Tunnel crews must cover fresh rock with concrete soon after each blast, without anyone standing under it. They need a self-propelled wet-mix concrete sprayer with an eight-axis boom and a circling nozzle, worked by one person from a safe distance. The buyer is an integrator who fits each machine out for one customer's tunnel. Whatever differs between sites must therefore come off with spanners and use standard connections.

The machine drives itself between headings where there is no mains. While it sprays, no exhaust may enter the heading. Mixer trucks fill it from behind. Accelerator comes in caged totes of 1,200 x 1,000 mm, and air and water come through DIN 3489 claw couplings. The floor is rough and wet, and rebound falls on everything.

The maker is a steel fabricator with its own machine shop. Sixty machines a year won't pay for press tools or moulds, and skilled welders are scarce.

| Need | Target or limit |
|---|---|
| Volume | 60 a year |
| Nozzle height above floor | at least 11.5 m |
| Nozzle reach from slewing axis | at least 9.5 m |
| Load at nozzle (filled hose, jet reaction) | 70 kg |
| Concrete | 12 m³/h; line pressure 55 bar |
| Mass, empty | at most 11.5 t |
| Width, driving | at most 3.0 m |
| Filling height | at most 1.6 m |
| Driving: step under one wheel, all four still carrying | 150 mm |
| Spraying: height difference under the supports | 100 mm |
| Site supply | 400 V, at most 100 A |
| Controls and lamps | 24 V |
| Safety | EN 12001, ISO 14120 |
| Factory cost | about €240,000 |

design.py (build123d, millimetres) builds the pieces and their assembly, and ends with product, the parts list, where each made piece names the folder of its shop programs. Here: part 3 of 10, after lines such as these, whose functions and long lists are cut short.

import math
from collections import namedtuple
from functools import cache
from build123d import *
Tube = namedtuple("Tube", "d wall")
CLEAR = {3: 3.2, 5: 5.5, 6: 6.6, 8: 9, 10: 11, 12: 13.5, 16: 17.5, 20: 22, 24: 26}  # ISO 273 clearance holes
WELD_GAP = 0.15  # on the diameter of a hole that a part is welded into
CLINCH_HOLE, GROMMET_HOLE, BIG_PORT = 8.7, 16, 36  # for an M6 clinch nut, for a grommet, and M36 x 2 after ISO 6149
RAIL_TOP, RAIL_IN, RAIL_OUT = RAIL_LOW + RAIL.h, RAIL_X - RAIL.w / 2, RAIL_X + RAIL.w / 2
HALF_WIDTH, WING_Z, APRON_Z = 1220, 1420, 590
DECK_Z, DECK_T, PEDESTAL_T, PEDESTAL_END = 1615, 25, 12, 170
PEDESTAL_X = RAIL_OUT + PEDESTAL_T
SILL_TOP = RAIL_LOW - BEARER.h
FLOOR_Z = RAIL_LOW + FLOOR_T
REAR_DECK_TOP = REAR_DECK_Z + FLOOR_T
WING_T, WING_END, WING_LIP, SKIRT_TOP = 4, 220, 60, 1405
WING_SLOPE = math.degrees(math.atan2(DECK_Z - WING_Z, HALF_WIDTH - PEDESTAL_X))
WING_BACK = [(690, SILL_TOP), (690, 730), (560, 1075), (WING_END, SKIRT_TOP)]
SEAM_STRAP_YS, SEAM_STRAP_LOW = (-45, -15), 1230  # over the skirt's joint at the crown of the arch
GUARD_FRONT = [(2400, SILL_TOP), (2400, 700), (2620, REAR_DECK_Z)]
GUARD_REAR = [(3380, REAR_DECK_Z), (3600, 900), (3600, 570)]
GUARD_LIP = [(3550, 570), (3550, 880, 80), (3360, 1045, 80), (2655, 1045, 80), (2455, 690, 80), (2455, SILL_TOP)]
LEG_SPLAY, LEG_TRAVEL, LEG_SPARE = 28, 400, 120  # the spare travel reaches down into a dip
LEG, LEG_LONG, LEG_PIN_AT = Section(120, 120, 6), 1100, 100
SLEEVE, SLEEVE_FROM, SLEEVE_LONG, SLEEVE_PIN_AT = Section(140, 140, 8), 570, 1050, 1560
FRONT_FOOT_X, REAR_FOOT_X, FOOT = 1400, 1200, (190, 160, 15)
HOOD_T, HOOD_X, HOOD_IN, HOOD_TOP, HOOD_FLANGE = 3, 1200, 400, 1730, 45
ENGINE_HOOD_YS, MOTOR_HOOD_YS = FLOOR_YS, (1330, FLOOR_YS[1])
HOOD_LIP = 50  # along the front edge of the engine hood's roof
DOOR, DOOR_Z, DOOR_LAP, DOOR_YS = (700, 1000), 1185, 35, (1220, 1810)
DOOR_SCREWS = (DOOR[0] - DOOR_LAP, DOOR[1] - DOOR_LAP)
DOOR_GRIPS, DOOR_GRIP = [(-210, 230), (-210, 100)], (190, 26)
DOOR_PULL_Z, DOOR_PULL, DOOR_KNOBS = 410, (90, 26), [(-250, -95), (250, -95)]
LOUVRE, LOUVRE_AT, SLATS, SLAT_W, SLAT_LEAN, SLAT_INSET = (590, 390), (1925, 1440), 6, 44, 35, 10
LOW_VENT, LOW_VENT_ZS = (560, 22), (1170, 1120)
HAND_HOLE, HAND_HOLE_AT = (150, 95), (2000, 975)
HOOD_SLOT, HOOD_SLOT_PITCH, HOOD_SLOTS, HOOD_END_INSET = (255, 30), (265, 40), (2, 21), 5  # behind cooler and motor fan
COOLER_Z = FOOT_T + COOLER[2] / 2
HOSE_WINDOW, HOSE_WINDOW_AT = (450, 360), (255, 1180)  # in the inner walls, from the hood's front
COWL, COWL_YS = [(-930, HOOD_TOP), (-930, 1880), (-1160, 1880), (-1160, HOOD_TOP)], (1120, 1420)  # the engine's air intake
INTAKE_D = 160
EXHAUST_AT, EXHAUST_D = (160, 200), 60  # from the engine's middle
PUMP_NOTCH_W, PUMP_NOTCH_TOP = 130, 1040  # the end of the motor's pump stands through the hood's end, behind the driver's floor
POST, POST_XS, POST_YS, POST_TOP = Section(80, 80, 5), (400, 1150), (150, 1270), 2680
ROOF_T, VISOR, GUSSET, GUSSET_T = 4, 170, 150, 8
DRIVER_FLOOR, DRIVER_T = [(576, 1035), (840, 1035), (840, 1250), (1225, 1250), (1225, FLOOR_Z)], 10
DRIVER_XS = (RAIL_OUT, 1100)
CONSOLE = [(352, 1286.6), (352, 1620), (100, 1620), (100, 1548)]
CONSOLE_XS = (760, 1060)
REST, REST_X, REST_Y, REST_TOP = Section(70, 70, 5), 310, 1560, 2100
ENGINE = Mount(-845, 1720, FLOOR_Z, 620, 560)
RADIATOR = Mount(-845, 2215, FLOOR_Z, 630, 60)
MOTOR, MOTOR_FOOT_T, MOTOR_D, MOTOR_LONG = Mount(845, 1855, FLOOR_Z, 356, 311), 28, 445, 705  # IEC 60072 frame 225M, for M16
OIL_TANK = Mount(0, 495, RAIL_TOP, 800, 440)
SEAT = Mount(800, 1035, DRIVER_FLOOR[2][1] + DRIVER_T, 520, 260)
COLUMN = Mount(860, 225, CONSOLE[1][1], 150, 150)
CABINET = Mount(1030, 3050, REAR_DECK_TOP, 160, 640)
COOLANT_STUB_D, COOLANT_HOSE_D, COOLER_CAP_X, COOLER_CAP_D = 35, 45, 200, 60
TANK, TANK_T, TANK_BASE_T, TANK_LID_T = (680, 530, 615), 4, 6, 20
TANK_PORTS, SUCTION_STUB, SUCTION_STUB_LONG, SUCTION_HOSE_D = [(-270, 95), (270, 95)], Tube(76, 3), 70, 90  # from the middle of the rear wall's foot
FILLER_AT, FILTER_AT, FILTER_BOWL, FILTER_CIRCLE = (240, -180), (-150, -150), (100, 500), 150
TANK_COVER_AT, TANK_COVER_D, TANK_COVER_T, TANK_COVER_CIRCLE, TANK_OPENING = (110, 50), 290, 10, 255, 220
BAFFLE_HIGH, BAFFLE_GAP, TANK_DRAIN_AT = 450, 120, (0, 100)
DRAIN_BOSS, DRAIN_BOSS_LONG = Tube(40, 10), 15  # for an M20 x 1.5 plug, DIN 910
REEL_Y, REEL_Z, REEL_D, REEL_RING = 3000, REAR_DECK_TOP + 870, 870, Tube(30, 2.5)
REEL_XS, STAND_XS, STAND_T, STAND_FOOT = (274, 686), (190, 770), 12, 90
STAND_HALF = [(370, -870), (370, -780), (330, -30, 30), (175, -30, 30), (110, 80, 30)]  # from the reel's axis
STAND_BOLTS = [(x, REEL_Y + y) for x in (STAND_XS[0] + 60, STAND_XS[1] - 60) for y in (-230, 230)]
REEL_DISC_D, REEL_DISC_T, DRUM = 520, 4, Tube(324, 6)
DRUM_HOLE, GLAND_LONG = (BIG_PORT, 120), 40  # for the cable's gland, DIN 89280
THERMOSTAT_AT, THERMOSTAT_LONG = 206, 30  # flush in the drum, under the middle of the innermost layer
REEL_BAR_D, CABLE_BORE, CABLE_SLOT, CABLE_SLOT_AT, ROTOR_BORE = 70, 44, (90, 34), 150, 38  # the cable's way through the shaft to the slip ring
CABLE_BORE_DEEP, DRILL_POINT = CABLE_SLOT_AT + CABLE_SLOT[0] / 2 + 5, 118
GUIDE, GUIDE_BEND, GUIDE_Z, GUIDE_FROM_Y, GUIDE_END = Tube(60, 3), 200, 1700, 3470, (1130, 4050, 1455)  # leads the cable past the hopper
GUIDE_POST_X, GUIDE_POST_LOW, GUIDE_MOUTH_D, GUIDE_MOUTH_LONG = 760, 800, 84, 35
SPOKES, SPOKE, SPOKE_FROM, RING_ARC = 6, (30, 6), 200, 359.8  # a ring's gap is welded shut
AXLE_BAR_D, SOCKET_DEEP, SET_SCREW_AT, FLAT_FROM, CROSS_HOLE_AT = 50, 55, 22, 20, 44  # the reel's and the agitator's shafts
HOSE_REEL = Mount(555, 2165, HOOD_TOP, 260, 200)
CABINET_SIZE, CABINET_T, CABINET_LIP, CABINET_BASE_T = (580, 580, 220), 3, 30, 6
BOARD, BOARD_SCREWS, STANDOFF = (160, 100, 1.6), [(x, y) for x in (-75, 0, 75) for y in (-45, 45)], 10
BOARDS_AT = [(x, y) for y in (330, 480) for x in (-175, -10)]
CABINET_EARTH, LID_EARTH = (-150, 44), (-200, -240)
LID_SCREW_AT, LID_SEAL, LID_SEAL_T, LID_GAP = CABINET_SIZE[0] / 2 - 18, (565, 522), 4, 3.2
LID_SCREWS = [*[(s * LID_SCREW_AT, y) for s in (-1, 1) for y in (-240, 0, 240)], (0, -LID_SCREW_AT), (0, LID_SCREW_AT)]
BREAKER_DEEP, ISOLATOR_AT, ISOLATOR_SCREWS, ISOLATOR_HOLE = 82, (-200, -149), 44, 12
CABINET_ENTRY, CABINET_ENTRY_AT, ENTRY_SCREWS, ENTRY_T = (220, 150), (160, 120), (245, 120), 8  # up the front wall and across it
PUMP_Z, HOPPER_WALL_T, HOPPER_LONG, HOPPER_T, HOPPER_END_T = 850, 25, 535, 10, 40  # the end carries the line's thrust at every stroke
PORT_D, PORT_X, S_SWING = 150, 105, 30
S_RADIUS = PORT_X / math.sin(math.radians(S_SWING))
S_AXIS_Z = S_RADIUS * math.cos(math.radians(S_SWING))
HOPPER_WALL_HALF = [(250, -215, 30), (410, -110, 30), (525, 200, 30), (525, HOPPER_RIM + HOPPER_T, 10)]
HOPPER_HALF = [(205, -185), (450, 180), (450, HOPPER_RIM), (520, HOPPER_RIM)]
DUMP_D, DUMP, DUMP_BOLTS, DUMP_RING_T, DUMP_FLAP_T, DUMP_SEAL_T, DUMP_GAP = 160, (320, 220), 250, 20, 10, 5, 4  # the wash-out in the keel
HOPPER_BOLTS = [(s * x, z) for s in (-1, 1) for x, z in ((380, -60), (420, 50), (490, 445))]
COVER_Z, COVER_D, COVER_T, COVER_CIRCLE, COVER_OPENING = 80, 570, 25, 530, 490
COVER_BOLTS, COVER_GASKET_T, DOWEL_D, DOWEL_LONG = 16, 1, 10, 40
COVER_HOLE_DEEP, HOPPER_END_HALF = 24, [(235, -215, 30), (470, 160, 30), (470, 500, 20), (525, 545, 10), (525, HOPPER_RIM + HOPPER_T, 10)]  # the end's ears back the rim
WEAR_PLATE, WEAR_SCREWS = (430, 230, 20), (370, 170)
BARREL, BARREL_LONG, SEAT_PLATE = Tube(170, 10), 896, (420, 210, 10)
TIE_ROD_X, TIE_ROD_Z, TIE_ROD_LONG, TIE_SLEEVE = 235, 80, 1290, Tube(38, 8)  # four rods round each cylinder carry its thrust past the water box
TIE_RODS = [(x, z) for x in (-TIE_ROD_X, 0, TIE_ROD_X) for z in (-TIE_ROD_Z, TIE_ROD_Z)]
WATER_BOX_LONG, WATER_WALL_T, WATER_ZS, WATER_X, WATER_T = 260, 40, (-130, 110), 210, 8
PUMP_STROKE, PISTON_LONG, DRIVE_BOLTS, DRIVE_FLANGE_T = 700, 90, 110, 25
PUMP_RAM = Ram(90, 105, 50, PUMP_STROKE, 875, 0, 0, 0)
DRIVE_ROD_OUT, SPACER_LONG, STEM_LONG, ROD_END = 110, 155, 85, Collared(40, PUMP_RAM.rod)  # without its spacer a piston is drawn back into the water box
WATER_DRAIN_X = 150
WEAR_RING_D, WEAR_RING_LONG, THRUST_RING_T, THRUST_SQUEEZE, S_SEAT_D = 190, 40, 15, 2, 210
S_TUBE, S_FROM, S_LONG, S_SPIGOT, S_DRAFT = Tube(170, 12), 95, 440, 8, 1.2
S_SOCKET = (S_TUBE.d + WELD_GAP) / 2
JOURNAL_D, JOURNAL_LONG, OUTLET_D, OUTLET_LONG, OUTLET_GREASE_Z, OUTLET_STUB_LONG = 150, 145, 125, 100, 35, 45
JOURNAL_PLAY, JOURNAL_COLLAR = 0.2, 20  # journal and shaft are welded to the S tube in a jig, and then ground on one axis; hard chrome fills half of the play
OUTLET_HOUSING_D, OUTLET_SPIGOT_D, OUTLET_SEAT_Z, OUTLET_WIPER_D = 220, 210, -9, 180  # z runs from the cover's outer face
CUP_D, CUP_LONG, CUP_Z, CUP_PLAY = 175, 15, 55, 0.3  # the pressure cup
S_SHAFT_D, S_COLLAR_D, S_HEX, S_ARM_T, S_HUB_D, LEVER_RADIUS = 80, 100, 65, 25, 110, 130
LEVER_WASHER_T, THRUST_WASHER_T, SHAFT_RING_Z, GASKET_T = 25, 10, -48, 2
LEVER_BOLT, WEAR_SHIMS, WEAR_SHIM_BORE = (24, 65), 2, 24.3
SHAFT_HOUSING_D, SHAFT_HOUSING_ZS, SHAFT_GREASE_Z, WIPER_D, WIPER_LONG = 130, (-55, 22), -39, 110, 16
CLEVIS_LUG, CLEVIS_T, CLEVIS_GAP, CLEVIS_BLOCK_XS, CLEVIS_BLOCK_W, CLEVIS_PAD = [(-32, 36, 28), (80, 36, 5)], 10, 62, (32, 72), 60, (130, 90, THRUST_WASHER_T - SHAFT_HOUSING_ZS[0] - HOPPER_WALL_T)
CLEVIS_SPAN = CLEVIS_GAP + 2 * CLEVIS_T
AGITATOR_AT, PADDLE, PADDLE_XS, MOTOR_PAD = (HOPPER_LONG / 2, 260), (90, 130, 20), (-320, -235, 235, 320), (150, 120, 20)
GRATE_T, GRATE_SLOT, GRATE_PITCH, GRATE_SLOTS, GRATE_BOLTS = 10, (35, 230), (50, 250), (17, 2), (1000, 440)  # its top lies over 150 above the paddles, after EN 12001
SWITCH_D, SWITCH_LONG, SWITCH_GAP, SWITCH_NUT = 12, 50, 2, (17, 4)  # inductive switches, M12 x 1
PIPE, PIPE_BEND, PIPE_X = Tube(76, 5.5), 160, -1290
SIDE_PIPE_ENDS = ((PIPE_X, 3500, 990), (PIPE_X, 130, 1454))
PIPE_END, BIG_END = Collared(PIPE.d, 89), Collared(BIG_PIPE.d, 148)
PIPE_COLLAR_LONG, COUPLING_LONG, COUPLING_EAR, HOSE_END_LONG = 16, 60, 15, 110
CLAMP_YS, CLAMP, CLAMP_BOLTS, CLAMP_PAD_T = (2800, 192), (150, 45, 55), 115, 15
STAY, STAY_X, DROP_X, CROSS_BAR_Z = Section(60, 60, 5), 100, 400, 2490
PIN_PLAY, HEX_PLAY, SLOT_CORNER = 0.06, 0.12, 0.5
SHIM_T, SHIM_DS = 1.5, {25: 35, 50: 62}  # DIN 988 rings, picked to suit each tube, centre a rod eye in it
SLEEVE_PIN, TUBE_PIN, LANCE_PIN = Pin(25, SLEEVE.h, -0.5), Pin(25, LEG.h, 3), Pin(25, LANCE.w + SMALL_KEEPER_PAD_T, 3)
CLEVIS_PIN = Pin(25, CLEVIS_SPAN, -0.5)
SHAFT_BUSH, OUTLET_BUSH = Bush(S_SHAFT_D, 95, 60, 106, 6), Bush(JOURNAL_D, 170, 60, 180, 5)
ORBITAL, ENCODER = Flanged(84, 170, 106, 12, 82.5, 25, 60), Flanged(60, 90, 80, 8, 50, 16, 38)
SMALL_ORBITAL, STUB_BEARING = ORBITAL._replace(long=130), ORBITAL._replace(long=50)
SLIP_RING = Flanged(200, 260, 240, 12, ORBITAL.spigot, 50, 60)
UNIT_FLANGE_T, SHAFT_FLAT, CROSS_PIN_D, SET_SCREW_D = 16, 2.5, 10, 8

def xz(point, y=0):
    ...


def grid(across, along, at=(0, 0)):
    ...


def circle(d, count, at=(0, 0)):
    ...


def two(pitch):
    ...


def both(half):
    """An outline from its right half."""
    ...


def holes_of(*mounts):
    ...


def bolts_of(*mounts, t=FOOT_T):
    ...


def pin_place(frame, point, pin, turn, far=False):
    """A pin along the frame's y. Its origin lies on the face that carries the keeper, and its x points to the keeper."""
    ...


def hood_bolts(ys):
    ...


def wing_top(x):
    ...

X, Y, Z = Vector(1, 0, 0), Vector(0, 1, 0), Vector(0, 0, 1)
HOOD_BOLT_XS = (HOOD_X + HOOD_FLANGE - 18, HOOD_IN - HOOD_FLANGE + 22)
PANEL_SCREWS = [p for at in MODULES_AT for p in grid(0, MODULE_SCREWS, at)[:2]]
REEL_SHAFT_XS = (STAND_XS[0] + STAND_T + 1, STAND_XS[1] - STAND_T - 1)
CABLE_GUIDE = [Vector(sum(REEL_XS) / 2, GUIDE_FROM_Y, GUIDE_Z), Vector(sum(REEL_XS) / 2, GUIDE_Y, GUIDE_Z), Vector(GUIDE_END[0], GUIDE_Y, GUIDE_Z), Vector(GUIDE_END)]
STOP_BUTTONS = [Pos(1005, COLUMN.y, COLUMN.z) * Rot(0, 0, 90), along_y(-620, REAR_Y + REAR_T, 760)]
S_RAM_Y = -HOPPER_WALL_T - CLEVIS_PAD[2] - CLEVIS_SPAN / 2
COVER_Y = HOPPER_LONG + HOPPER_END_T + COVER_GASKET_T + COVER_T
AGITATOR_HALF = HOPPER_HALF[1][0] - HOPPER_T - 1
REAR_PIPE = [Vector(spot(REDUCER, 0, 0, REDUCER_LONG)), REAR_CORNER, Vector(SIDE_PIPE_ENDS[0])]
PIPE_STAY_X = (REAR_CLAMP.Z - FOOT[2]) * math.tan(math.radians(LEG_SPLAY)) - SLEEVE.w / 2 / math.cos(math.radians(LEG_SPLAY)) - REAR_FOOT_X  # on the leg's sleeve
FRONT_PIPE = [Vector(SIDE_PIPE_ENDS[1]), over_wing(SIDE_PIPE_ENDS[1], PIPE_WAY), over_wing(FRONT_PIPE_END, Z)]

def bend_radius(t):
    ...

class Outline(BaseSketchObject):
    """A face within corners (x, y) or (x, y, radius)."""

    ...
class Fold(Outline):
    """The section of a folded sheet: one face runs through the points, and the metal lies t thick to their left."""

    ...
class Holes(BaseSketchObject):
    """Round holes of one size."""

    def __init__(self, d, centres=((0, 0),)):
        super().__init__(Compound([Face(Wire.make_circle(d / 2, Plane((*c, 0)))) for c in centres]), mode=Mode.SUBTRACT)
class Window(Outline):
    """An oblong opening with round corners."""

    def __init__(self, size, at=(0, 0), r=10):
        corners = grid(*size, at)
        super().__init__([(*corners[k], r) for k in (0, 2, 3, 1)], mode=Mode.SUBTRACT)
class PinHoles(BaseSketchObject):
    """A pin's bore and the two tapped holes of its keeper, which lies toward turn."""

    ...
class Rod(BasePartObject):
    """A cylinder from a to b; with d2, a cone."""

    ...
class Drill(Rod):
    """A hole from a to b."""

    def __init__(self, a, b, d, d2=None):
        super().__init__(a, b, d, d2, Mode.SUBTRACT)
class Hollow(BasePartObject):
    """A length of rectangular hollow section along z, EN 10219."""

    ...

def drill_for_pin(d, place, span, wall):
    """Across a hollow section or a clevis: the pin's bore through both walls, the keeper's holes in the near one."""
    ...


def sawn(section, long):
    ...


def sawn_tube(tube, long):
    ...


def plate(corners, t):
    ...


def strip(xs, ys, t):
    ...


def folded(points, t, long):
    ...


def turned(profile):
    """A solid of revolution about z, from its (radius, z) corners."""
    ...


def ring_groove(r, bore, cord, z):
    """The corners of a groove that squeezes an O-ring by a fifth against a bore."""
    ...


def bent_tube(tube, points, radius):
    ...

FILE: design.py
@cache
def make_seam_strap():
    return strip(SEAM_STRAP_YS, (SEAM_STRAP_LOW, WING_Z - WING_LIP), WING_T)


@cache
def make_wing_back():
    return folded(WING_BACK, WING_T, HALF_WIDTH - 2 * WING_T - RAIL_OUT)


@cache
def make_wing_gable():
    edge = HALF_WIDTH - 3 * WING_T
    return plate([(PEDESTAL_X, SKIRT_TOP), (edge, SKIRT_TOP), (edge, WING_Z - 1), (PEDESTAL_X, DECK_Z - 4.3)], WING_T)


@cache
def make_mudguard_front():
    return folded(GUARD_FRONT[::-1], WING_T, HALF_WIDTH - WING_T - RAIL_OUT)


@cache
def make_mudguard_rear():
    return folded(GUARD_REAR[::-1], WING_T, HALF_WIDTH - WING_T - RAIL_OUT)


@cache
def make_mudguard_lip():
    return plate([*GUARD_FRONT, *GUARD_REAR, *GUARD_LIP], WING_T)


@cache
def make_leg_sleeve():
    with BuildPart() as sleeve:
        Hollow(SLEEVE, SLEEVE_LONG)
        drill_for_pin(SLEEVE_PIN.d, pin_place(Pos(), (0, SLEEVE_PIN_AT - SLEEVE_FROM), SLEEVE_PIN, -90), SLEEVE.h, SLEEVE.wall)
    return sleeve.part


@cache
def make_leg():
    with BuildPart() as leg:
        Hollow(LEG, LEG_LONG, -LEG.w)
        split(bisect_by=Plane.XY.rotated((0, LEG_SPLAY, 0)))
        drill_for_pin(TUBE_PIN.d, pin_place(Pos(), (0, LEG_PIN_AT), TUBE_PIN, 90), LEG.h, LEG.wall)
    return leg.part


@cache
def make_foot():
    return plate(both([(FOOT[0] / 2, s * FOOT[1] / 2, 30) for s in (-1, 1)]), FOOT[2])


# ---------------------------------------------------------------- canopy, driver's place, boom rest

WING_POST_Z = wing_top(POST_XS[1])


def make_deck_post():
    return sawn(POST, POST_TOP - DECK_Z - DECK_T)


def make_rail_post():
    return sawn(POST, POST_TOP - RAIL_TOP)


def make_floor_post():
    return sawn(POST, POST_TOP - FLOOR_Z)


def make_wing_post():
    with BuildPart() as post:
        Hollow(POST, POST_TOP - WING_POST_Z, -POST.w)
        split(bisect_by=Plane.XY.rotated((0, WING_SLOPE, 0)))
    return post.part


@cache
def make_roof_rail():
    return sawn(POST, POST_YS[1] - POST_YS[0] + POST.h)


@cache
def make_roof_bar():
    return sawn(POST, POST_XS[1] - POST_XS[0] - POST.w)


@cache
def make_roof_gusset():
    return plate([(0, 0), (GUSSET, 0), (GUSSET, -10), (40, -40, 120), (10, -GUSSET), (0, -GUSSET)], GUSSET_T)


def make_roof():
    front = POST_YS[0] - POST.h / 2 - 15
    return folded([(front, -VISOR), (front, 0), (POST_YS[1] + POST.h / 2, 0)], ROOF_T, POST_XS[1] - POST_XS[0] + POST.w / 2)


def make_driver_floor():
    with BuildPart() as floor:
        with BuildSketch(Plane.YZ.offset(DRIVER_XS[0])):
            Fold(DRIVER_FLOOR, DRIVER_T)
        extrude(amount=DRIVER_XS[1] - DRIVER_XS[0])
        with Locations(bolts_of(SEAT, t=0)):
            Drill((0, 0, 0), (0, 0, -DRIVER_T), 10)
    return floor.part


def make_console():
    with BuildPart() as console:
        with BuildSketch(Plane.YZ.offset(CONSOLE_XS[0])):
            Fold(CONSOLE, DRIVER_T)
        extrude(amount=CONSOLE_XS[1] - CONSOLE_XS[0])
        with Locations(bolts_of(COLUMN, t=0)):
            Drill((0, 0, 0), (0, 0, -DRIVER_T), 10)
        with Locations(STOP_BUTTONS[0]):
            Drill((0, 0, 0), (0, 0, -DRIVER_T), 12)
    return console.part


@cache
def make_rest_post():
    return sawn(REST, REST_TOP - REST.h - RAIL_TOP)


def make_rest_bar():
    return sawn(REST, 2 * REST_X + REST.w)


# ---------------------------------------------------------------- hoods


def hood(s, ys, door_y, louvred):
    """Flange, side and roof in one sheet; s is -1 on the right and 1 on the left."""
    foot = SILL_TOP + HOOD_T
    with BuildPart() as shell:
        with BuildSketch(Plane.XZ.offset(-ys[1])):
            Fold([(s * (HOOD_X + HOOD_FLANGE), foot), (s * HOOD_X, foot), (s * HOOD_X, HOOD_TOP), (s * HOOD_IN, HOOD_TOP)][::s], HOOD_T)
        extrude(amount=ys[1] - ys[0])
        with BuildSketch(Plane.YZ.offset(s * HOOD_X)):
            with Locations((door_y, DOOR_Z)):
                RectangleRounded(DOOR[0] - 2 * DOOR_LAP, DOOR[1] - 2 * DOOR_LAP, 30)
                with GridLocations(DOOR_SCREWS[0], DOOR_SCREWS[1] / 2, 2, 3):
                    Circle(CLINCH_HOLE / 2)
            if louvred:
                with Locations(LOUVRE_AT):
                    RectangleRounded(*LOUVRE, 5)
                with Locations([(LOUVRE_AT[0], z) for z in LOW_VENT_ZS]):
                    SlotOverall(*LOW_VENT)
                with Locations(HAND_HOLE_AT):
                    RectangleRounded(*HAND_HOLE, 15)
        extrude(amount=HOOD_T, both=True, mode=Mode.SUBTRACT)
        with Locations([(s * HOOD_BOLT_XS[0], y, SILL_TOP) for y in hood_bolts(ys)]):
            Drill((0, 0, 0), (0, 0, HOOD_T), CLEAR[8])
        engine_holes = [(EXHAUST_D + 30, (ENGINE.x + EXHAUST_AT[0], ENGINE.y + EXHAUST_AT[1])), (INTAKE_D, ((COWL[0][0] + COWL[-1][0]) / 2, sum(COWL_YS) / 2)), (COOLER_CAP_D + 40, (RADIATOR.x + COOLER_CAP_X, RADIATOR.y))]
        roof_holes = engine_holes if louvred else [(CLINCH_HOLE, p) for p in holes_of(HOSE_REEL)]
        for d, p in roof_holes:
            Drill((*p, HOOD_TOP), (*p, HOOD_TOP - HOOD_T), d)
    return shell.part


def make_engine_hood():
    return hood(-1, ENGINE_HOOD_YS, DOOR_YS[0], True)


def make_motor_hood():
    return hood(1, MOTOR_HOOD_YS, DOOR_YS[1], False)


def hood_wall(s, ys):
    foot = RAIL_TOP + HOOD_T
    with BuildPart() as wall:
        with BuildSketch(Plane.XZ.offset(-ys[1])):
            Fold([(s * HOOD_IN, HOOD_TOP - HOOD_T), (s * HOOD_IN, foot), (s * (HOOD_IN - HOOD_FLANGE), foot)][::s], HOOD_T)
        extrude(amount=ys[1] - ys[0])
        with BuildSketch(Plane.YZ.offset(s * HOOD_IN)), Locations((ys[0] + HOSE_WINDOW_AT[0], HOSE_WINDOW_AT[1])):
            RectangleRounded(*HOSE_WINDOW, 40)
        extrude(amount=HOOD_T, both=True, mode=Mode.SUBTRACT)
        with Locations([(s * HOOD_BOLT_XS[1], y, RAIL_TOP) for y in hood_bolts(ys)]):
            Drill((0, 0, 0), (0, 0, HOOD_T), CLEAR[8])
    return wall.part


def make_engine_hood_wall():
    return hood_wall(-1, ENGINE_HOOD_YS)


def make_motor_hood_wall():
    return hood_wall(1, MOTOR_HOOD_YS)


def hood_section():
    outer, inner, top, low, step = HOOD_X - HOOD_T, HOOD_IN + HOOD_T, HOOD_TOP - HOOD_T, FLOOR_Z + 3, RAIL_OUT + 5
    return [(step, low), (outer, low), (outer, top, 5), (inner, top), (inner, RAIL_TOP + 5), (step, RAIL_TOP + 5)]


def make_hood_end():
    return plate(hood_section(), HOOD_T)


def make_hood_lip():
    return strip((-HOOD_X, HOOD_T - HOOD_IN), (HOOD_TOP - HOOD_LIP, HOOD_TOP), HOOD_T)


def make_motor_hood_end():
    first, *others = hood_section()
    notch = both([(-PUMP_NOTCH_W / 2, first[1]), (-PUMP_NOTCH_W / 2, PUMP_NOTCH_TOP, 10)])
    return plate([first, *[(MOTOR.x + x, *rest) for x, *rest in notch], *others], HOOD_T)


@cache
def make_hood_grille():
    """The rear end of either hood. Cooler and motor draw their air through it; it leaves by the louvre, the floor and the hose windows."""
    with BuildPart() as grille:
        with BuildSketch():
            Outline(hood_section())
            with Locations((-RADIATOR.x, RADIATOR.z + COOLER_Z)), GridLocations(*HOOD_SLOT_PITCH, *HOOD_SLOTS):
                SlotOverall(*HOOD_SLOT, mode=Mode.SUBTRACT)
        extrude(amount=HOOD_T)
    return grille.part


def make_air_cowl():
    return folded(COWL, HOOD_T, COWL_YS[1] - COWL_YS[0])


def make_cowl_front():
    return plate([COWL[0], *[(*p, bend_radius(HOOD_T) + HOOD_T) for p in COWL[1:3]], COWL[3]], HOOD_T)


@cache
def make_service_door():
    with BuildPart() as door:
        with BuildSketch():
            RectangleRounded(*DOOR, 20)
            with GridLocations(DOOR_SCREWS[0], DOOR_SCREWS[1] / 2, 2, 3):
                Holes(CLEAR[6])
            with Locations([(-x, y) for x, y in DOOR_GRIPS]):
                SlotOverall(*DOOR_GRIP, mode=Mode.SUBTRACT)
            with Locations((0, DOOR_PULL_Z)):
                SlotOverall(*DOOR_PULL, rotation=90, mode=Mode.SUBTRACT)
            Holes(CLEAR[6], DOOR_KNOBS)
        extrude(amount=HOOD_T)
    return door.part


@cache
def make_louvre_cheek():
    return strip((0, SLAT_W / 2), LOUVRE[1], HOOD_T)


@cache
def make_louvre_slat():
    return strip(LOUVRE[0] - WELD_GAP, SLAT_W, HOOD_T)


# ---------------------------------------------------------------- oil tank and cabinet


def make_tank_base():
    with BuildPart() as base:
        with BuildSketch():
            RectangleRounded(OIL_TANK.across + 50, TANK[1] + 20, 15)
            Holes(CLEAR[10], grid(OIL_TANK.across, OIL_TANK.along))
            Holes(CLEAR[20], [TANK_DRAIN_AT])
        extrude(amount=TANK_BASE_T)
    return base.part


def tank_wall(ports):
    """Two sides of the tank; two such walls close it."""
    x, y = TANK[0] / 2, TANK[1] / 2
    with BuildPart() as wall:
        with BuildSketch():
            Fold([(x, TANK_T - y), (x, y), (-x, y)], TANK_T)
        extrude(amount=TANK[2])
        for p in ports:
            Drill(xz(p, y), xz(p, y - TANK_T), SUCTION_STUB.d + WELD_GAP)
    return wall.part


def make_tank_rear_wall():
    return tank_wall(TANK_PORTS)


def make_tank_front_wall():
    return tank_wall([])


def make_tank_lid():
    with BuildPart() as lid:
        with BuildSketch():
            RectangleRounded(TANK[0] + 16, TANK[1] + 16, 15)
            Holes(BIG_PORT, [FILLER_AT])
            Holes(FILTER_BOWL[0] + 2, [FILTER_AT])
            Holes(TANK_OPENING, [TANK_COVER_AT])
            Holes(8, [*circle(FILTER_CIRCLE, 4, FILTER_AT), *circle(TANK_COVER_CIRCLE, 6, TANK_COVER_AT)])
        extrude(amount=-TANK_LID_T)
    return lid.part


@cache
def make_suction_stub():
    return sawn_tube(SUCTION_STUB, SUCTION_STUB_LONG)


def make_tank_baffle():
    """The oil from the filter runs round its end to the suction side."""
    inside = TANK[0] / 2 - TANK_T
    return strip((-inside, inside - BAFFLE_GAP), (0, BAFFLE_HIGH), TANK_T)


def make_tank_cover():
    with BuildPart() as cover:
        with BuildSketch():
            Circle(TANK_COVER_D / 2)
            Holes(CLEAR[8], circle(TANK_COVER_CIRCLE, 6))
        extrude(amount=TANK_COVER_T)
    return cover.part


@cache
def make_drain_boss():
    return sawn_tube(DRAIN_BOSS, DRAIN_BOSS_LONG)


def make_cabinet_base():
    with BuildPart() as base:
        with BuildSketch():
            RectangleRounded(CABINET_SIZE[2] + 20, CABINET.along + 40, 10)
            Holes(CLEAR[10], grid(CABINET.across, CABINET.along))
        extrude(amount=CABINET_BASE_T)
    return base.part


def make_cabinet():
    x, high, deep = CABINET_SIZE[0] / 2, *CABINET_SIZE[1:]
    with BuildPart() as cabinet:
        with BuildSketch(Plane.XZ):
            Fold([(CABINET_LIP - x, deep), (-x, deep), (-x, 0), (x, 0), (x, deep), (x - CABINET_LIP, deep)], CABINET_T)
        extrude(amount=-high)
        with BuildSketch():
            with Locations(BOARDS_AT), Locations(BOARD_SCREWS):
                Circle(3 / 2)
            with Locations(*PANEL_SCREWS, CABINET_EARTH):
                Circle(CLINCH_HOLE / 2)
        extrude(amount=CABINET_T, mode=Mode.SUBTRACT)
        with Locations((0, high / 2)), Locations(LID_SCREWS[:6]):
            Drill((0, 0, deep), (0, 0, deep - CABINET_T), CLINCH_HOLE)
        with BuildSketch(Plane.YZ.offset(-x)), Locations(CABINET_ENTRY_AT):
            RectangleRounded(*CABINET_ENTRY, 20)
            with GridLocations(*ENTRY_SCREWS, 2, 2):
                Circle(CLINCH_HOLE / 2)
        extrude(amount=CABINET_T, mode=Mode.SUBTRACT)
    return cabinet.part


def make_cabinet_roof():
    return strip(CABINET_SIZE[2] + 20, CABINET_SIZE[0] + 20, CABINET_T)


@cache
def make_cabinet_lip():
    """Below and above the opening; with the folded lips they make a closed seat for the lid's seal."""
    edge = CABINET_SIZE[1] / 2
    with BuildPart() as lip:
        with BuildSketch():
            Outline(both([(CABINET_SIZE[0] / 2 - CABINET_LIP, y) for y in (-edge, CABINET_LIP - edge)]))
            Holes(CLINCH_HOLE, [(0, -LID_SCREW_AT)])
        extrude(amount=-CABINET_T)
    return lip.part


def make_cabinet_lid():
    with BuildPart() as lid:
        with BuildSketch():
            RectangleRounded(CABINET_SIZE[0], CABINET_SIZE[1] - 4, 5)
            Holes(CLEAR[6], [*LID_SCREWS, *grid(0, ISOLATOR_SCREWS, ISOLATOR_AT)[:2]])
            Holes(ISOLATOR_HOLE, [ISOLATOR_AT])
            Holes(CLINCH_HOLE, [LID_EARTH])
        extrude(amount=CABINET_T)
    return lid.part


@cache
def make_valve_driver_board():
    with BuildPart() as board:
        with BuildSketch():
            Rectangle(*BOARD[:2])
            Holes(CLEAR[3], BOARD_SCREWS)
        extrude(amount=BOARD[2])
    return board.part

# ---------------------------------------------------------------- cable reel


@cache
def make_reel_stand():
    """About the reel's axis, which is z; the outer face lies at z = 0."""
    low = REAR_DECK_TOP - REEL_Z
    with BuildPart() as stand:
        with BuildSketch(Plane.YZ):
            Fold([(STAND_HALF[-1][1], 0), (low, 0), (low, -STAND_FOOT)], STAND_T)
        extrude(amount=STAND_HALF[0][0], both=True)
        with BuildSketch():
            Outline(both(STAND_HALF))
            Holes(ORBITAL.spigot + 0.5)
            for unit in (ORBITAL, SLIP_RING):
                Holes(unit.screw, two(unit.pitch))
            Window((420, 300), (0, low + 330), 60)
        extrude(amount=-STAND_FOOT, mode=Mode.INTERSECT)
        with Locations([(y - REEL_Y, low, STAND_XS[0] - x) for x, y in STAND_BOLTS[:2]]):
            Drill((0, 0, 0), (0, STAND_T, 0), CLEAR[10])
    return stand.part


def socketed_shaft(d, long, bearing, motor_gap):
    """Each end takes a unit's shaft: the bearing's under a set screw, the motor's with a cross pin."""
    pin = long + motor_gap - CROSS_HOLE_AT
    with BuildPart() as shaft:
        Rod((0, 0, 0), (0, 0, long), d)
        for end, s, unit in ((0, 1, bearing), (long, -1, ORBITAL)):
            Drill((0, 0, end), (0, 0, end + s * SOCKET_DEEP), unit.shaft)
        Drill((0, d / 2, SET_SCREW_AT), (0, 0, SET_SCREW_AT), SET_SCREW_D)
        Drill((-d / 2, 0, pin), (d / 2, 0, pin), CROSS_PIN_D)
    return shaft.part


def reel_shaft_blank():
    with BuildPart() as shaft:
        add(socketed_shaft(REEL_BAR_D, REEL_SHAFT_XS[1] - REEL_SHAFT_XS[0], SLIP_RING, STAND_XS[1] - REEL_SHAFT_XS[1]))
        Drill((0, 0, 0), (0, 0, CABLE_BORE_DEEP), CABLE_BORE)
        for d, floor in ((SLIP_RING.shaft, SOCKET_DEEP), (CABLE_BORE, CABLE_BORE_DEEP)):  # the drills' points
            add(turned([(0, floor), (d / 2, floor), (0, floor + d / 2 / math.tan(math.radians(DRILL_POINT / 2)))]), mode=Mode.SUBTRACT)
    return shaft.part


def make_reel_shaft():
    with BuildPart() as shaft:
        add(reel_shaft_blank())
        with BuildSketch(Plane.YZ), Locations((0, CABLE_SLOT_AT)):
            SlotOverall(*CABLE_SLOT, rotation=90)
        extrude(amount=-REEL_BAR_D, mode=Mode.SUBTRACT)
    return shaft.part


def make_reel_drum():
    with BuildPart() as drum:
        add(sawn_tube(DRUM, REEL_XS[1] - REEL_XS[0]))
        Drill((-DRUM.d / 2, 0, DRUM_HOLE[1]), (0, 0, DRUM_HOLE[1]), DRUM_HOLE[0])
        Drill((-DRUM.d / 2, 0, THERMOSTAT_AT), (0, 0, THERMOSTAT_AT), SWITCH_D)
    return drum.part


@cache
def make_reel_disc():
    with BuildPart() as disc:
        with BuildSketch():
            Circle(REEL_DISC_D / 2)
            Holes(REEL_BAR_D + WELD_GAP)
            Holes(70, circle(200, 3))  # for feeding the cable into the shaft
        extrude(amount=REEL_DISC_T)
    return disc.part


@cache
def make_reel_spoke():
    return strip((SPOKE_FROM, math.sqrt((REEL_D - REEL_RING.d) ** 2 - SPOKE[0] ** 2) / 2), *SPOKE)


@cache
def make_reel_ring():
    with BuildPart() as ring:
        with BuildSketch(Plane.XZ), Locations((REEL_D / 2, 0)):
            Circle(REEL_RING.d / 2)
            Holes(REEL_RING.d - 2 * REEL_RING.wall)
        revolve(axis=Axis.Z, revolution_arc=RING_ARC)
    return ring.part


def make_cable_guide():
    return bent_tube(GUIDE, CABLE_GUIDE, GUIDE_BEND)


@cache
def make_guide_mouth():
    bore, r, long = GUIDE.d / 2 - GUIDE.wall, GUIDE_MOUTH_D / 2, GUIDE_MOUTH_LONG
    return turned([(bore, 0), (r - 8, 0), (r, 8), (r, long), (r - 4, long), (bore + 4, long - 8), (bore, long - 21)])


def make_guide_post():
    return sawn(STAY, GUIDE_Z - GUIDE.d / 2 - GUIDE_POST_LOW)


# ---------------------------------------------------------------- concrete pump and line


def make_hopper_wall():
    with BuildPart() as wall:
        with BuildSketch():
            Outline(both(HOPPER_WALL_HALF))
            Holes(PORT_D, two(2 * PORT_X))
            Holes(SHAFT_HOUSING_D + WELD_GAP, [(0, S_AXIS_Z)])
            Holes(CLEAR[16], HOPPER_BOLTS)
            Holes(20, TIE_RODS)
            Holes(12, grid(*WEAR_SCREWS))
        extrude(amount=HOPPER_WALL_T)
    return wall.part


@cache
def make_hopper_side():
    """Half of the trough; the two halves are welded along the keel."""
    x, rim = HOPPER_HALF[2]
    with BuildPart() as trough:
        with BuildSketch(Plane.XZ):
            Fold([(0, HOPPER_HALF[0][1]), *HOPPER_HALF], HOPPER_T)
        extrude(amount=HOPPER_LONG / 2, both=True)
        Drill((x, 0, AGITATOR_AT[1]), (x - HOPPER_T, 0, AGITATOR_AT[1]), ORBITAL.shaft + 1)
        with Locations([(GRATE_BOLTS[0] / 2, s * GRATE_BOLTS[1] / 2, rim) for s in (-1, 1)]):
            Drill((0, 0, 0), (0, 0, HOPPER_T), 10)
        Drill((GRATE_BOLTS[0] / 2, 0, rim), (GRATE_BOLTS[0] / 2, 0, rim + HOPPER_T), SWITCH_D)
        Drill((0, 0, HOPPER_HALF[0][1]), (0, 0, 0), DUMP_D)
    return trough.part


def dump_frame(t, bolt_hole):
    with BuildPart() as frame:
        with BuildSketch():
            SlotOverall(*DUMP)
            Holes(DUMP_D)
            Holes(bolt_hole, two(DUMP_BOLTS))
        extrude(amount=t)
    return frame.part


def make_dump_ring():
    return dump_frame(DUMP_RING_T, 16)


def make_dump_flap():
    """With both bolts slackened it swings aside about the one, and its hook leaves the other."""
    pivot, hook = two(DUMP_BOLTS)
    with BuildPart() as flap:
        with BuildSketch():
            SlotOverall(*DUMP)
            Holes(CLEAR[16], [pivot])
            with BuildLine(mode=Mode.PRIVATE) as swing:
                CenterArc(pivot, math.dist(pivot, hook), 0, 35)
            SlotArc(swing.wire(), CLEAR[16], mode=Mode.SUBTRACT)
        extrude(amount=DUMP_FLAP_T)
    return flap.part


def make_hopper_end():
    with BuildPart() as wall:
        with BuildSketch():
            Outline(both(HOPPER_END_HALF))
            Holes(COVER_OPENING, [(0, COVER_Z)])
        extrude(amount=HOPPER_END_T)
        for d, places in ((12, circle(COVER_CIRCLE, COVER_BOLTS)), (DOWEL_D, two(COVER_CIRCLE))):  # blind, so that no grout gets in
            with Locations((0, COVER_Z)), Locations(places):
                Drill((0, 0, 0), (0, 0, COVER_HOLE_DEEP), d)
    return wall.part


def cover_disc(t, opening, at, dowel_hole):
    with BuildPart() as disc:
        with BuildSketch():
            Circle(COVER_D / 2)
            Holes(opening, [at])
            Holes(CLEAR[12], circle(COVER_CIRCLE, COVER_BOLTS))
            Holes(dowel_hole, two(COVER_CIRCLE))
        extrude(amount=t)
    return disc.part


def make_outlet_cover():
    """It is bolted and dowelled to the hopper when the S tube's two bush seats are ground in line, and the dowels bring it back there."""
    return cover_disc(COVER_T, OUTLET_SPIGOT_D + WELD_GAP, (0, S_AXIS_Z - COVER_Z), DOWEL_D)


def make_cover_gasket():
    return cover_disc(COVER_GASKET_T, COVER_OPENING, (0, 0), CLEAR[DOWEL_D])


OUTLET_SEAT_END = OUTLET_SEAT_Z + OUTLET_BUSH.long - OUTLET_BUSH.flange_t + 1


def outlet_housing_blank():
    """From the hopper outward: wiper, bush, a land that backs the pressure cup, and the cup's groove."""
    wiper, seat, land, cup, spigot, outer = [d / 2 for d in (OUTLET_WIPER_D, OUTLET_BUSH.d, JOURNAL_D + 1, CUP_D, OUTLET_SPIGOT_D, OUTLET_HOUSING_D)]
    mouth, floor, groove_end = OUTLET_SEAT_Z - OUTLET_BUSH.flange_t - WIPER_LONG, S_FROM + S_LONG + JOURNAL_LONG + 1 - COVER_Y, CUP_Z + CUP_LONG + CUP_PLAY
    outside = [(wiper + 1, mouth), (spigot, mouth), (spigot, 0), (outer, 0), (outer, OUTLET_LONG), (OUTLET_D / 2, OUTLET_LONG), (OUTLET_D / 2, floor)]
    groove = [(land, floor), (land, groove_end), (cup, groove_end), (cup, CUP_Z), (land, CUP_Z), (land, OUTLET_SEAT_END)]
    return turned([*outside, *groove, (seat, OUTLET_SEAT_END), (seat, OUTLET_SEAT_Z), (wiper, OUTLET_SEAT_Z), (wiper, mouth + 1)])


def make_outlet_housing():
    with BuildPart() as housing:
        add(outlet_housing_blank())
        Drill((OUTLET_HOUSING_D / 2, 0, OUTLET_GREASE_Z), (0, 0, OUTLET_GREASE_Z), 6)  # grease nipple
    return housing.part


def make_outlet_stub():
    bore, neck, collar, shoulder = OUTLET_D / 2, BIG_END.neck / 2, BIG_END.collar / 2, OUTLET_STUB_LONG - PIPE_COLLAR_LONG
    return turned([(bore, 0), (neck, 0), (neck, shoulder), (collar, shoulder), (collar, OUTLET_STUB_LONG), (bore, OUTLET_STUB_LONG)])


def shaft_housing_blank():
    seat, wiper, r, (low, high) = SHAFT_BUSH.d / 2, WIPER_D / 2, SHAFT_HOUSING_D / 2, SHAFT_HOUSING_ZS
    return turned([(seat, low), (r, low), (r, high), (wiper + 1, high), (wiper, high - 1), (wiper, 0), (seat, 0)])


def make_shaft_housing():
    """Grease enters beside the O-ring, runs through the bush and flushes the wiper toward the concrete."""
    with BuildPart() as housing:
        add(shaft_housing_blank())
        Drill((SHAFT_HOUSING_D / 2, 0, SHAFT_GREASE_Z), (0, 0, SHAFT_GREASE_Z), 6)
    return housing.part


def make_wear_plate():
    with BuildPart() as spectacle:
        with BuildSketch():
            RectangleRounded(*WEAR_PLATE[:2], 30)
            Holes(PORT_D, two(2 * PORT_X))
        extrude(amount=WEAR_PLATE[2])
        with Locations((0, 0, WEAR_PLATE[2])), GridLocations(*WEAR_SCREWS, 2, 2):
            CounterSinkHole(CLEAR[12] / 2, 31 / 2, counter_sink_angle=90)
    return spectacle.part


def make_wear_ring():
    bore, outer = PORT_D / 2, WEAR_RING_D / 2
    return turned([(bore, 0), (outer, 0), (outer, WEAR_RING_LONG - 1), (outer - 1, WEAR_RING_LONG), (bore, WEAR_RING_LONG)])


def make_thrust_ring():
    """Rubber spring behind the wear ring; it is squeezed by an eighth."""
    return sawn_tube(Tube(WEAR_RING_D, 19), THRUST_RING_T)


def make_s_tube_seat():
    socket, outer, bore = WEAR_RING_D / 2 + 0.3, S_SEAT_D / 2, S_TUBE.d / 2 - S_TUBE.wall
    floor = WEAR_PLATE[2] + WEAR_RING_LONG + THRUST_RING_T - THRUST_SQUEEZE - S_FROM
    return turned([(socket + 1, -55), (outer, -55), (outer, 0), (S_SOCKET, 0), (S_SOCKET, -S_SPIGOT), (bore, -S_SPIGOT), (bore, floor), (socket, floor), (socket, -54)])


def s_bend(d, lead=0):
    """A round bar along y through two like arcs, rising by the swing radius; lead carries it straight on at both ends."""
    start, middle, end = Vector(0, 0, -S_RADIUS), Vector(0, S_LONG / 2, -S_RADIUS / 2), Vector(0, S_LONG, 0)
    with BuildPart() as bar:
        with BuildLine() as path:
            TangentArc(start, middle, tangent=Y)
            TangentArc(middle, end, tangent=-Y, tangent_from_first=False)
        with BuildSketch(Plane(start, x_dir=Z, z_dir=Y)):
            Circle(d / 2)
        sweep(path=path.wire())
        if lead:
            Rod(start, start - Y * lead, d)
            Rod(end, end + Y * lead, d)
    return bar.part


def s_tube_pattern():
    """Its ends are drafted from the parting at x = 0."""
    lean = S_TUBE.d * math.tan(math.radians(S_DRAFT))
    half = [(S_TUBE.d, lean - S_SPIGOT), (S_TUBE.d, S_LONG + S_SPIGOT - lean)]
    with BuildPart() as pattern:
        add(s_bend(S_TUBE.d, 2 * S_SPIGOT))
        with BuildSketch():
            Outline([(0, -S_SPIGOT), *half, (0, S_LONG + S_SPIGOT), *both(half)[2:]])
        extrude(amount=2 * S_RADIUS, both=True, mode=Mode.INTERSECT)
    return pattern.part


def make_s_tube():
    with BuildPart() as tube:
        add(s_tube_pattern())
        add(s_bend(S_TUBE.d - 2 * S_TUBE.wall, 2 * S_SPIGOT), mode=Mode.SUBTRACT)
    return tube.part


def make_s_tube_journal():
    run, collar = (JOURNAL_D - JOURNAL_PLAY) / 2, S_TUBE.d / 2 + 8
    return turned([(S_TUBE.d / 2 - S_TUBE.wall, S_SPIGOT), (S_SOCKET, S_SPIGOT), (S_SOCKET, 0), (collar, 0), (collar, JOURNAL_COLLAR), (run, JOURNAL_COLLAR), (run, JOURNAL_LONG - 2), (run - 2, JOURNAL_LONG), (OUTLET_D / 2, JOURNAL_LONG), (OUTLET_D / 2, JOURNAL_COLLAR)])


@cache
def make_s_tube_arm():
    with BuildPart() as arm:
        with BuildSketch():
            Outline(both([(85, 50 - S_RADIUS), (75, 75, 65)]))
            Holes(S_COLLAR_D + WELD_GAP)
            Holes(S_SEAT_D + WELD_GAP, [(0, -S_RADIUS)])
        extrude(amount=S_ARM_T)
    return arm.part


S_SHAFT_ZS = (S_RAM_Y - CLEVIS_SPAN / 2 + WEAR_SHIMS * SHIM_T, S_RAM_Y + CLEVIS_GAP / 2 + WEAR_SHIMS * SHIM_T, SHAFT_HOUSING_ZS[1] + 6, S_FROM + 10)  # end, hexagon, collar, end


def s_shaft_blank():
    run, collar, (end, _, shoulder, top) = (S_SHAFT_D - PIN_PLAY) / 2, S_COLLAR_D / 2, S_SHAFT_ZS
    return turned([(0, end), (run, end), *ring_groove(run, S_SHAFT_D, 3, SHAFT_RING_Z), (run, shoulder), (collar, shoulder), (collar, top - 2), (collar - 2, top), (0, top)])


def make_s_tube_shaft():
    with BuildPart() as shaft:
        add(s_shaft_blank())
        with BuildSketch(Plane.XY.offset(S_SHAFT_ZS[0])):
            Circle(S_SHAFT_D)
            RegularPolygon((S_HEX - HEX_PLAY) / 2, 6, major_radius=False, mode=Mode.SUBTRACT)  # in place of a spline
        extrude(amount=S_SHAFT_ZS[1] - S_SHAFT_ZS[0], mode=Mode.SUBTRACT)
        Drill((0, 0, S_SHAFT_ZS[0]), (0, 0, S_SHAFT_ZS[0] + 48), LEVER_BOLT[0])
    return shaft.part


@cache
def make_s_tube_lever():
    with BuildPart() as lever:
        with BuildSketch():
            Outline(both([(78, -65, 55), (25, LEVER_RADIUS + 32, 25)]))
            Holes(S_SHAFT_D + 1)
            PinHoles(CLEVIS_PIN.d, (0, LEVER_RADIUS), -90)
        extrude(amount=CLEVIS_T)
    return lever.part


def s_hub_blank(bore):
    return turned([(bore / 2, 0), (S_HUB_D / 2, 0), (S_HUB_D / 2, CLEVIS_GAP), (bore / 2, CLEVIS_GAP)])


def make_s_tube_hub():
    with BuildPart() as hub:
        with BuildSketch():
            Circle(S_HUB_D / 2)
            RegularPolygon(S_HEX / 2, 6, major_radius=False, mode=Mode.SUBTRACT)
        extrude(amount=CLEVIS_GAP)
    return hub.part


def make_thrust_washer():
    """Between lever and shaft housing: it takes the concrete's push on the S tube."""
    bore, r, t = S_SHAFT_D / 2 + 0.1, S_HUB_D / 2 + 5, THRUST_WASHER_T - 0.1
    return turned([(bore, 0), (r, 0), (r, t), (bore, t)])


def make_lever_washer():
    """Its bolt, tightened to 600 Nm, clamps it on the shims and the shaft's end, so that the joint and not the bolt takes the pulsing thrust."""
    return sawn_tube(Tube(S_HUB_D, (S_HUB_D - CLEAR[LEVER_BOLT[0]]) / 2), LEVER_WASHER_T)


@cache
def make_wear_shim():
    """As ring and plate wear, a shim is taken out, and the S tube comes that much nearer to the wear plate."""
    return sawn_tube(Tube(S_HEX, (S_HEX - WEAR_SHIM_BORE) / 2), SHIM_T)


@cache
def make_delivery_cylinder():
    return sawn_tube(BARREL, BARREL_LONG)


@cache
def make_cylinder_seat():
    with BuildPart() as seat:
        with BuildSketch():
            SlotOverall(*SEAT_PLATE[:2])
            Holes(BARREL.d + WELD_GAP, two(2 * PORT_X))
            Holes(CLEAR[20], [(x, z) for x, z in TIE_RODS if x == 0])
        extrude(amount=SEAT_PLATE[2])
    return seat.part


def water_box_wall(opening, screws):
    with BuildPart() as wall:
        with BuildSketch():
            Outline(both([(TIE_ROD_X + 30, z, 10) for z in WATER_ZS]))
            Holes(CLEAR[20], TIE_RODS)
            with Locations(two(2 * PORT_X)):
                Holes(opening)
                if screws:
                    Holes(16, screws)
        extrude(amount=WATER_WALL_T)
    return wall.part


def make_water_box_rear():
    return water_box_wall(PORT_D + 3, [])


def make_water_box_front():
    return water_box_wall(PUMP_RAM.bore + 3, grid(DRIVE_BOLTS, DRIVE_BOLTS))


@cache
def make_tie_sleeve():
    """The tie rods clamp the water box's two walls on these."""
    return sawn_tube(TIE_SLEEVE, WATER_BOX_LONG)


def make_water_box():
    low, high = WATER_ZS[0] + 12, WATER_ZS[1] - 5
    with BuildPart() as trough:
        add(folded([(-WATER_X, high), (-WATER_X, low), (WATER_X, low), (WATER_X, high)], WATER_T, WATER_BOX_LONG))
        Drill((WATER_DRAIN_X, low, WATER_BOX_LONG / 2), (WATER_DRAIN_X, 0, WATER_BOX_LONG / 2), CLEAR[20])
    return trough.part


def rod_end():
    """The corners (radius, z) of a rod's collar and neck, from its end face."""
    r, neck, past = ROD_END.collar / 2, ROD_END.neck / 2, COUPLING_LONG / 2 + 1
    return [(0, 0), (r - 1, 0), (r, 1), (r, PIPE_COLLAR_LONG), (neck, PIPE_COLLAR_LONG), (neck, past), (r, past)]


@cache
def make_piston_spacer():
    return turned([*rod_end(), *[(r, SPACER_LONG - z) for r, z in reversed(rod_end())]])


def piston_stem_blank():
    return turned([*rod_end(), (ROD_END.collar / 2, STEM_LONG), (0, STEM_LONG)])


@cache
def make_piston_stem():
    with BuildPart() as stem:
        add(piston_stem_blank())
        Drill((0, 0, STEM_LONG), (0, 0, STEM_LONG - 40), 20)
    return stem.part


def make_agitator_shaft():
    return socketed_shaft(AXLE_BAR_D, 2 * AGITATOR_HALF, STUB_BEARING, HOPPER_HALF[1][0] + MOTOR_PAD[2] - AGITATOR_HALF)


@cache
def make_paddle():
    return strip(PADDLE[0], (AXLE_BAR_D / 2, AXLE_BAR_D / 2 + PADDLE[1]), PADDLE[2])


@cache
def make_motor_pad():
    with BuildPart() as pad:
        with BuildSketch():
            RectangleRounded(*MOTOR_PAD[:2], 20)
            Holes(ORBITAL.spigot + 0.5)
            Holes(ORBITAL.screw, two(ORBITAL.pitch))
        extrude(amount=-MOTOR_PAD[2])
        Drill((0, MOTOR_PAD[1] / 2, -MOTOR_PAD[2] / 2), (0, 0, -MOTOR_PAD[2] / 2), 6)
    return pad.part


def make_grate():
    with BuildPart() as grate:
        with BuildSketch():
            RectangleRounded(2 * HOPPER_HALF[3][0], HOPPER_LONG - 10, 15)
            with GridLocations(*GRATE_PITCH, *GRATE_SLOTS):
                SlotOverall(GRATE_SLOT[1], GRATE_SLOT[0], rotation=90, mode=Mode.SUBTRACT)
            Holes(CLEAR[10], grid(*GRATE_BOLTS))
        extrude(amount=GRATE_T)
    return grate.part


def make_rear_pipe():
    return bent_tube(PIPE, REAR_PIPE, PIPE_BEND)


def make_pipe_stay():
    with BuildPart() as stay:
        Hollow(STAY, PIPE_STAY_X - PIPE_X - CLAMP[2] - CLAMP_PAD_T, -STAY.w)
        split(bisect_by=Plane.XY.rotated((0, LEG_SPLAY, 0)))
    return stay.part


@cache
def make_pipe_collar():
    bore, r = (PIPE.d + WELD_GAP) / 2, PIPE_END.collar / 2
    return turned([(bore, -PIPE_COLLAR_LONG), (r, -PIPE_COLLAR_LONG), (r, 0), (bore, 0)])


def make_side_pipe():
    return sawn_tube(PIPE, math.dist(*SIDE_PIPE_ENDS))


def make_front_pipe():
    return bent_tube(PIPE, FRONT_PIPE, PIPE_BEND)
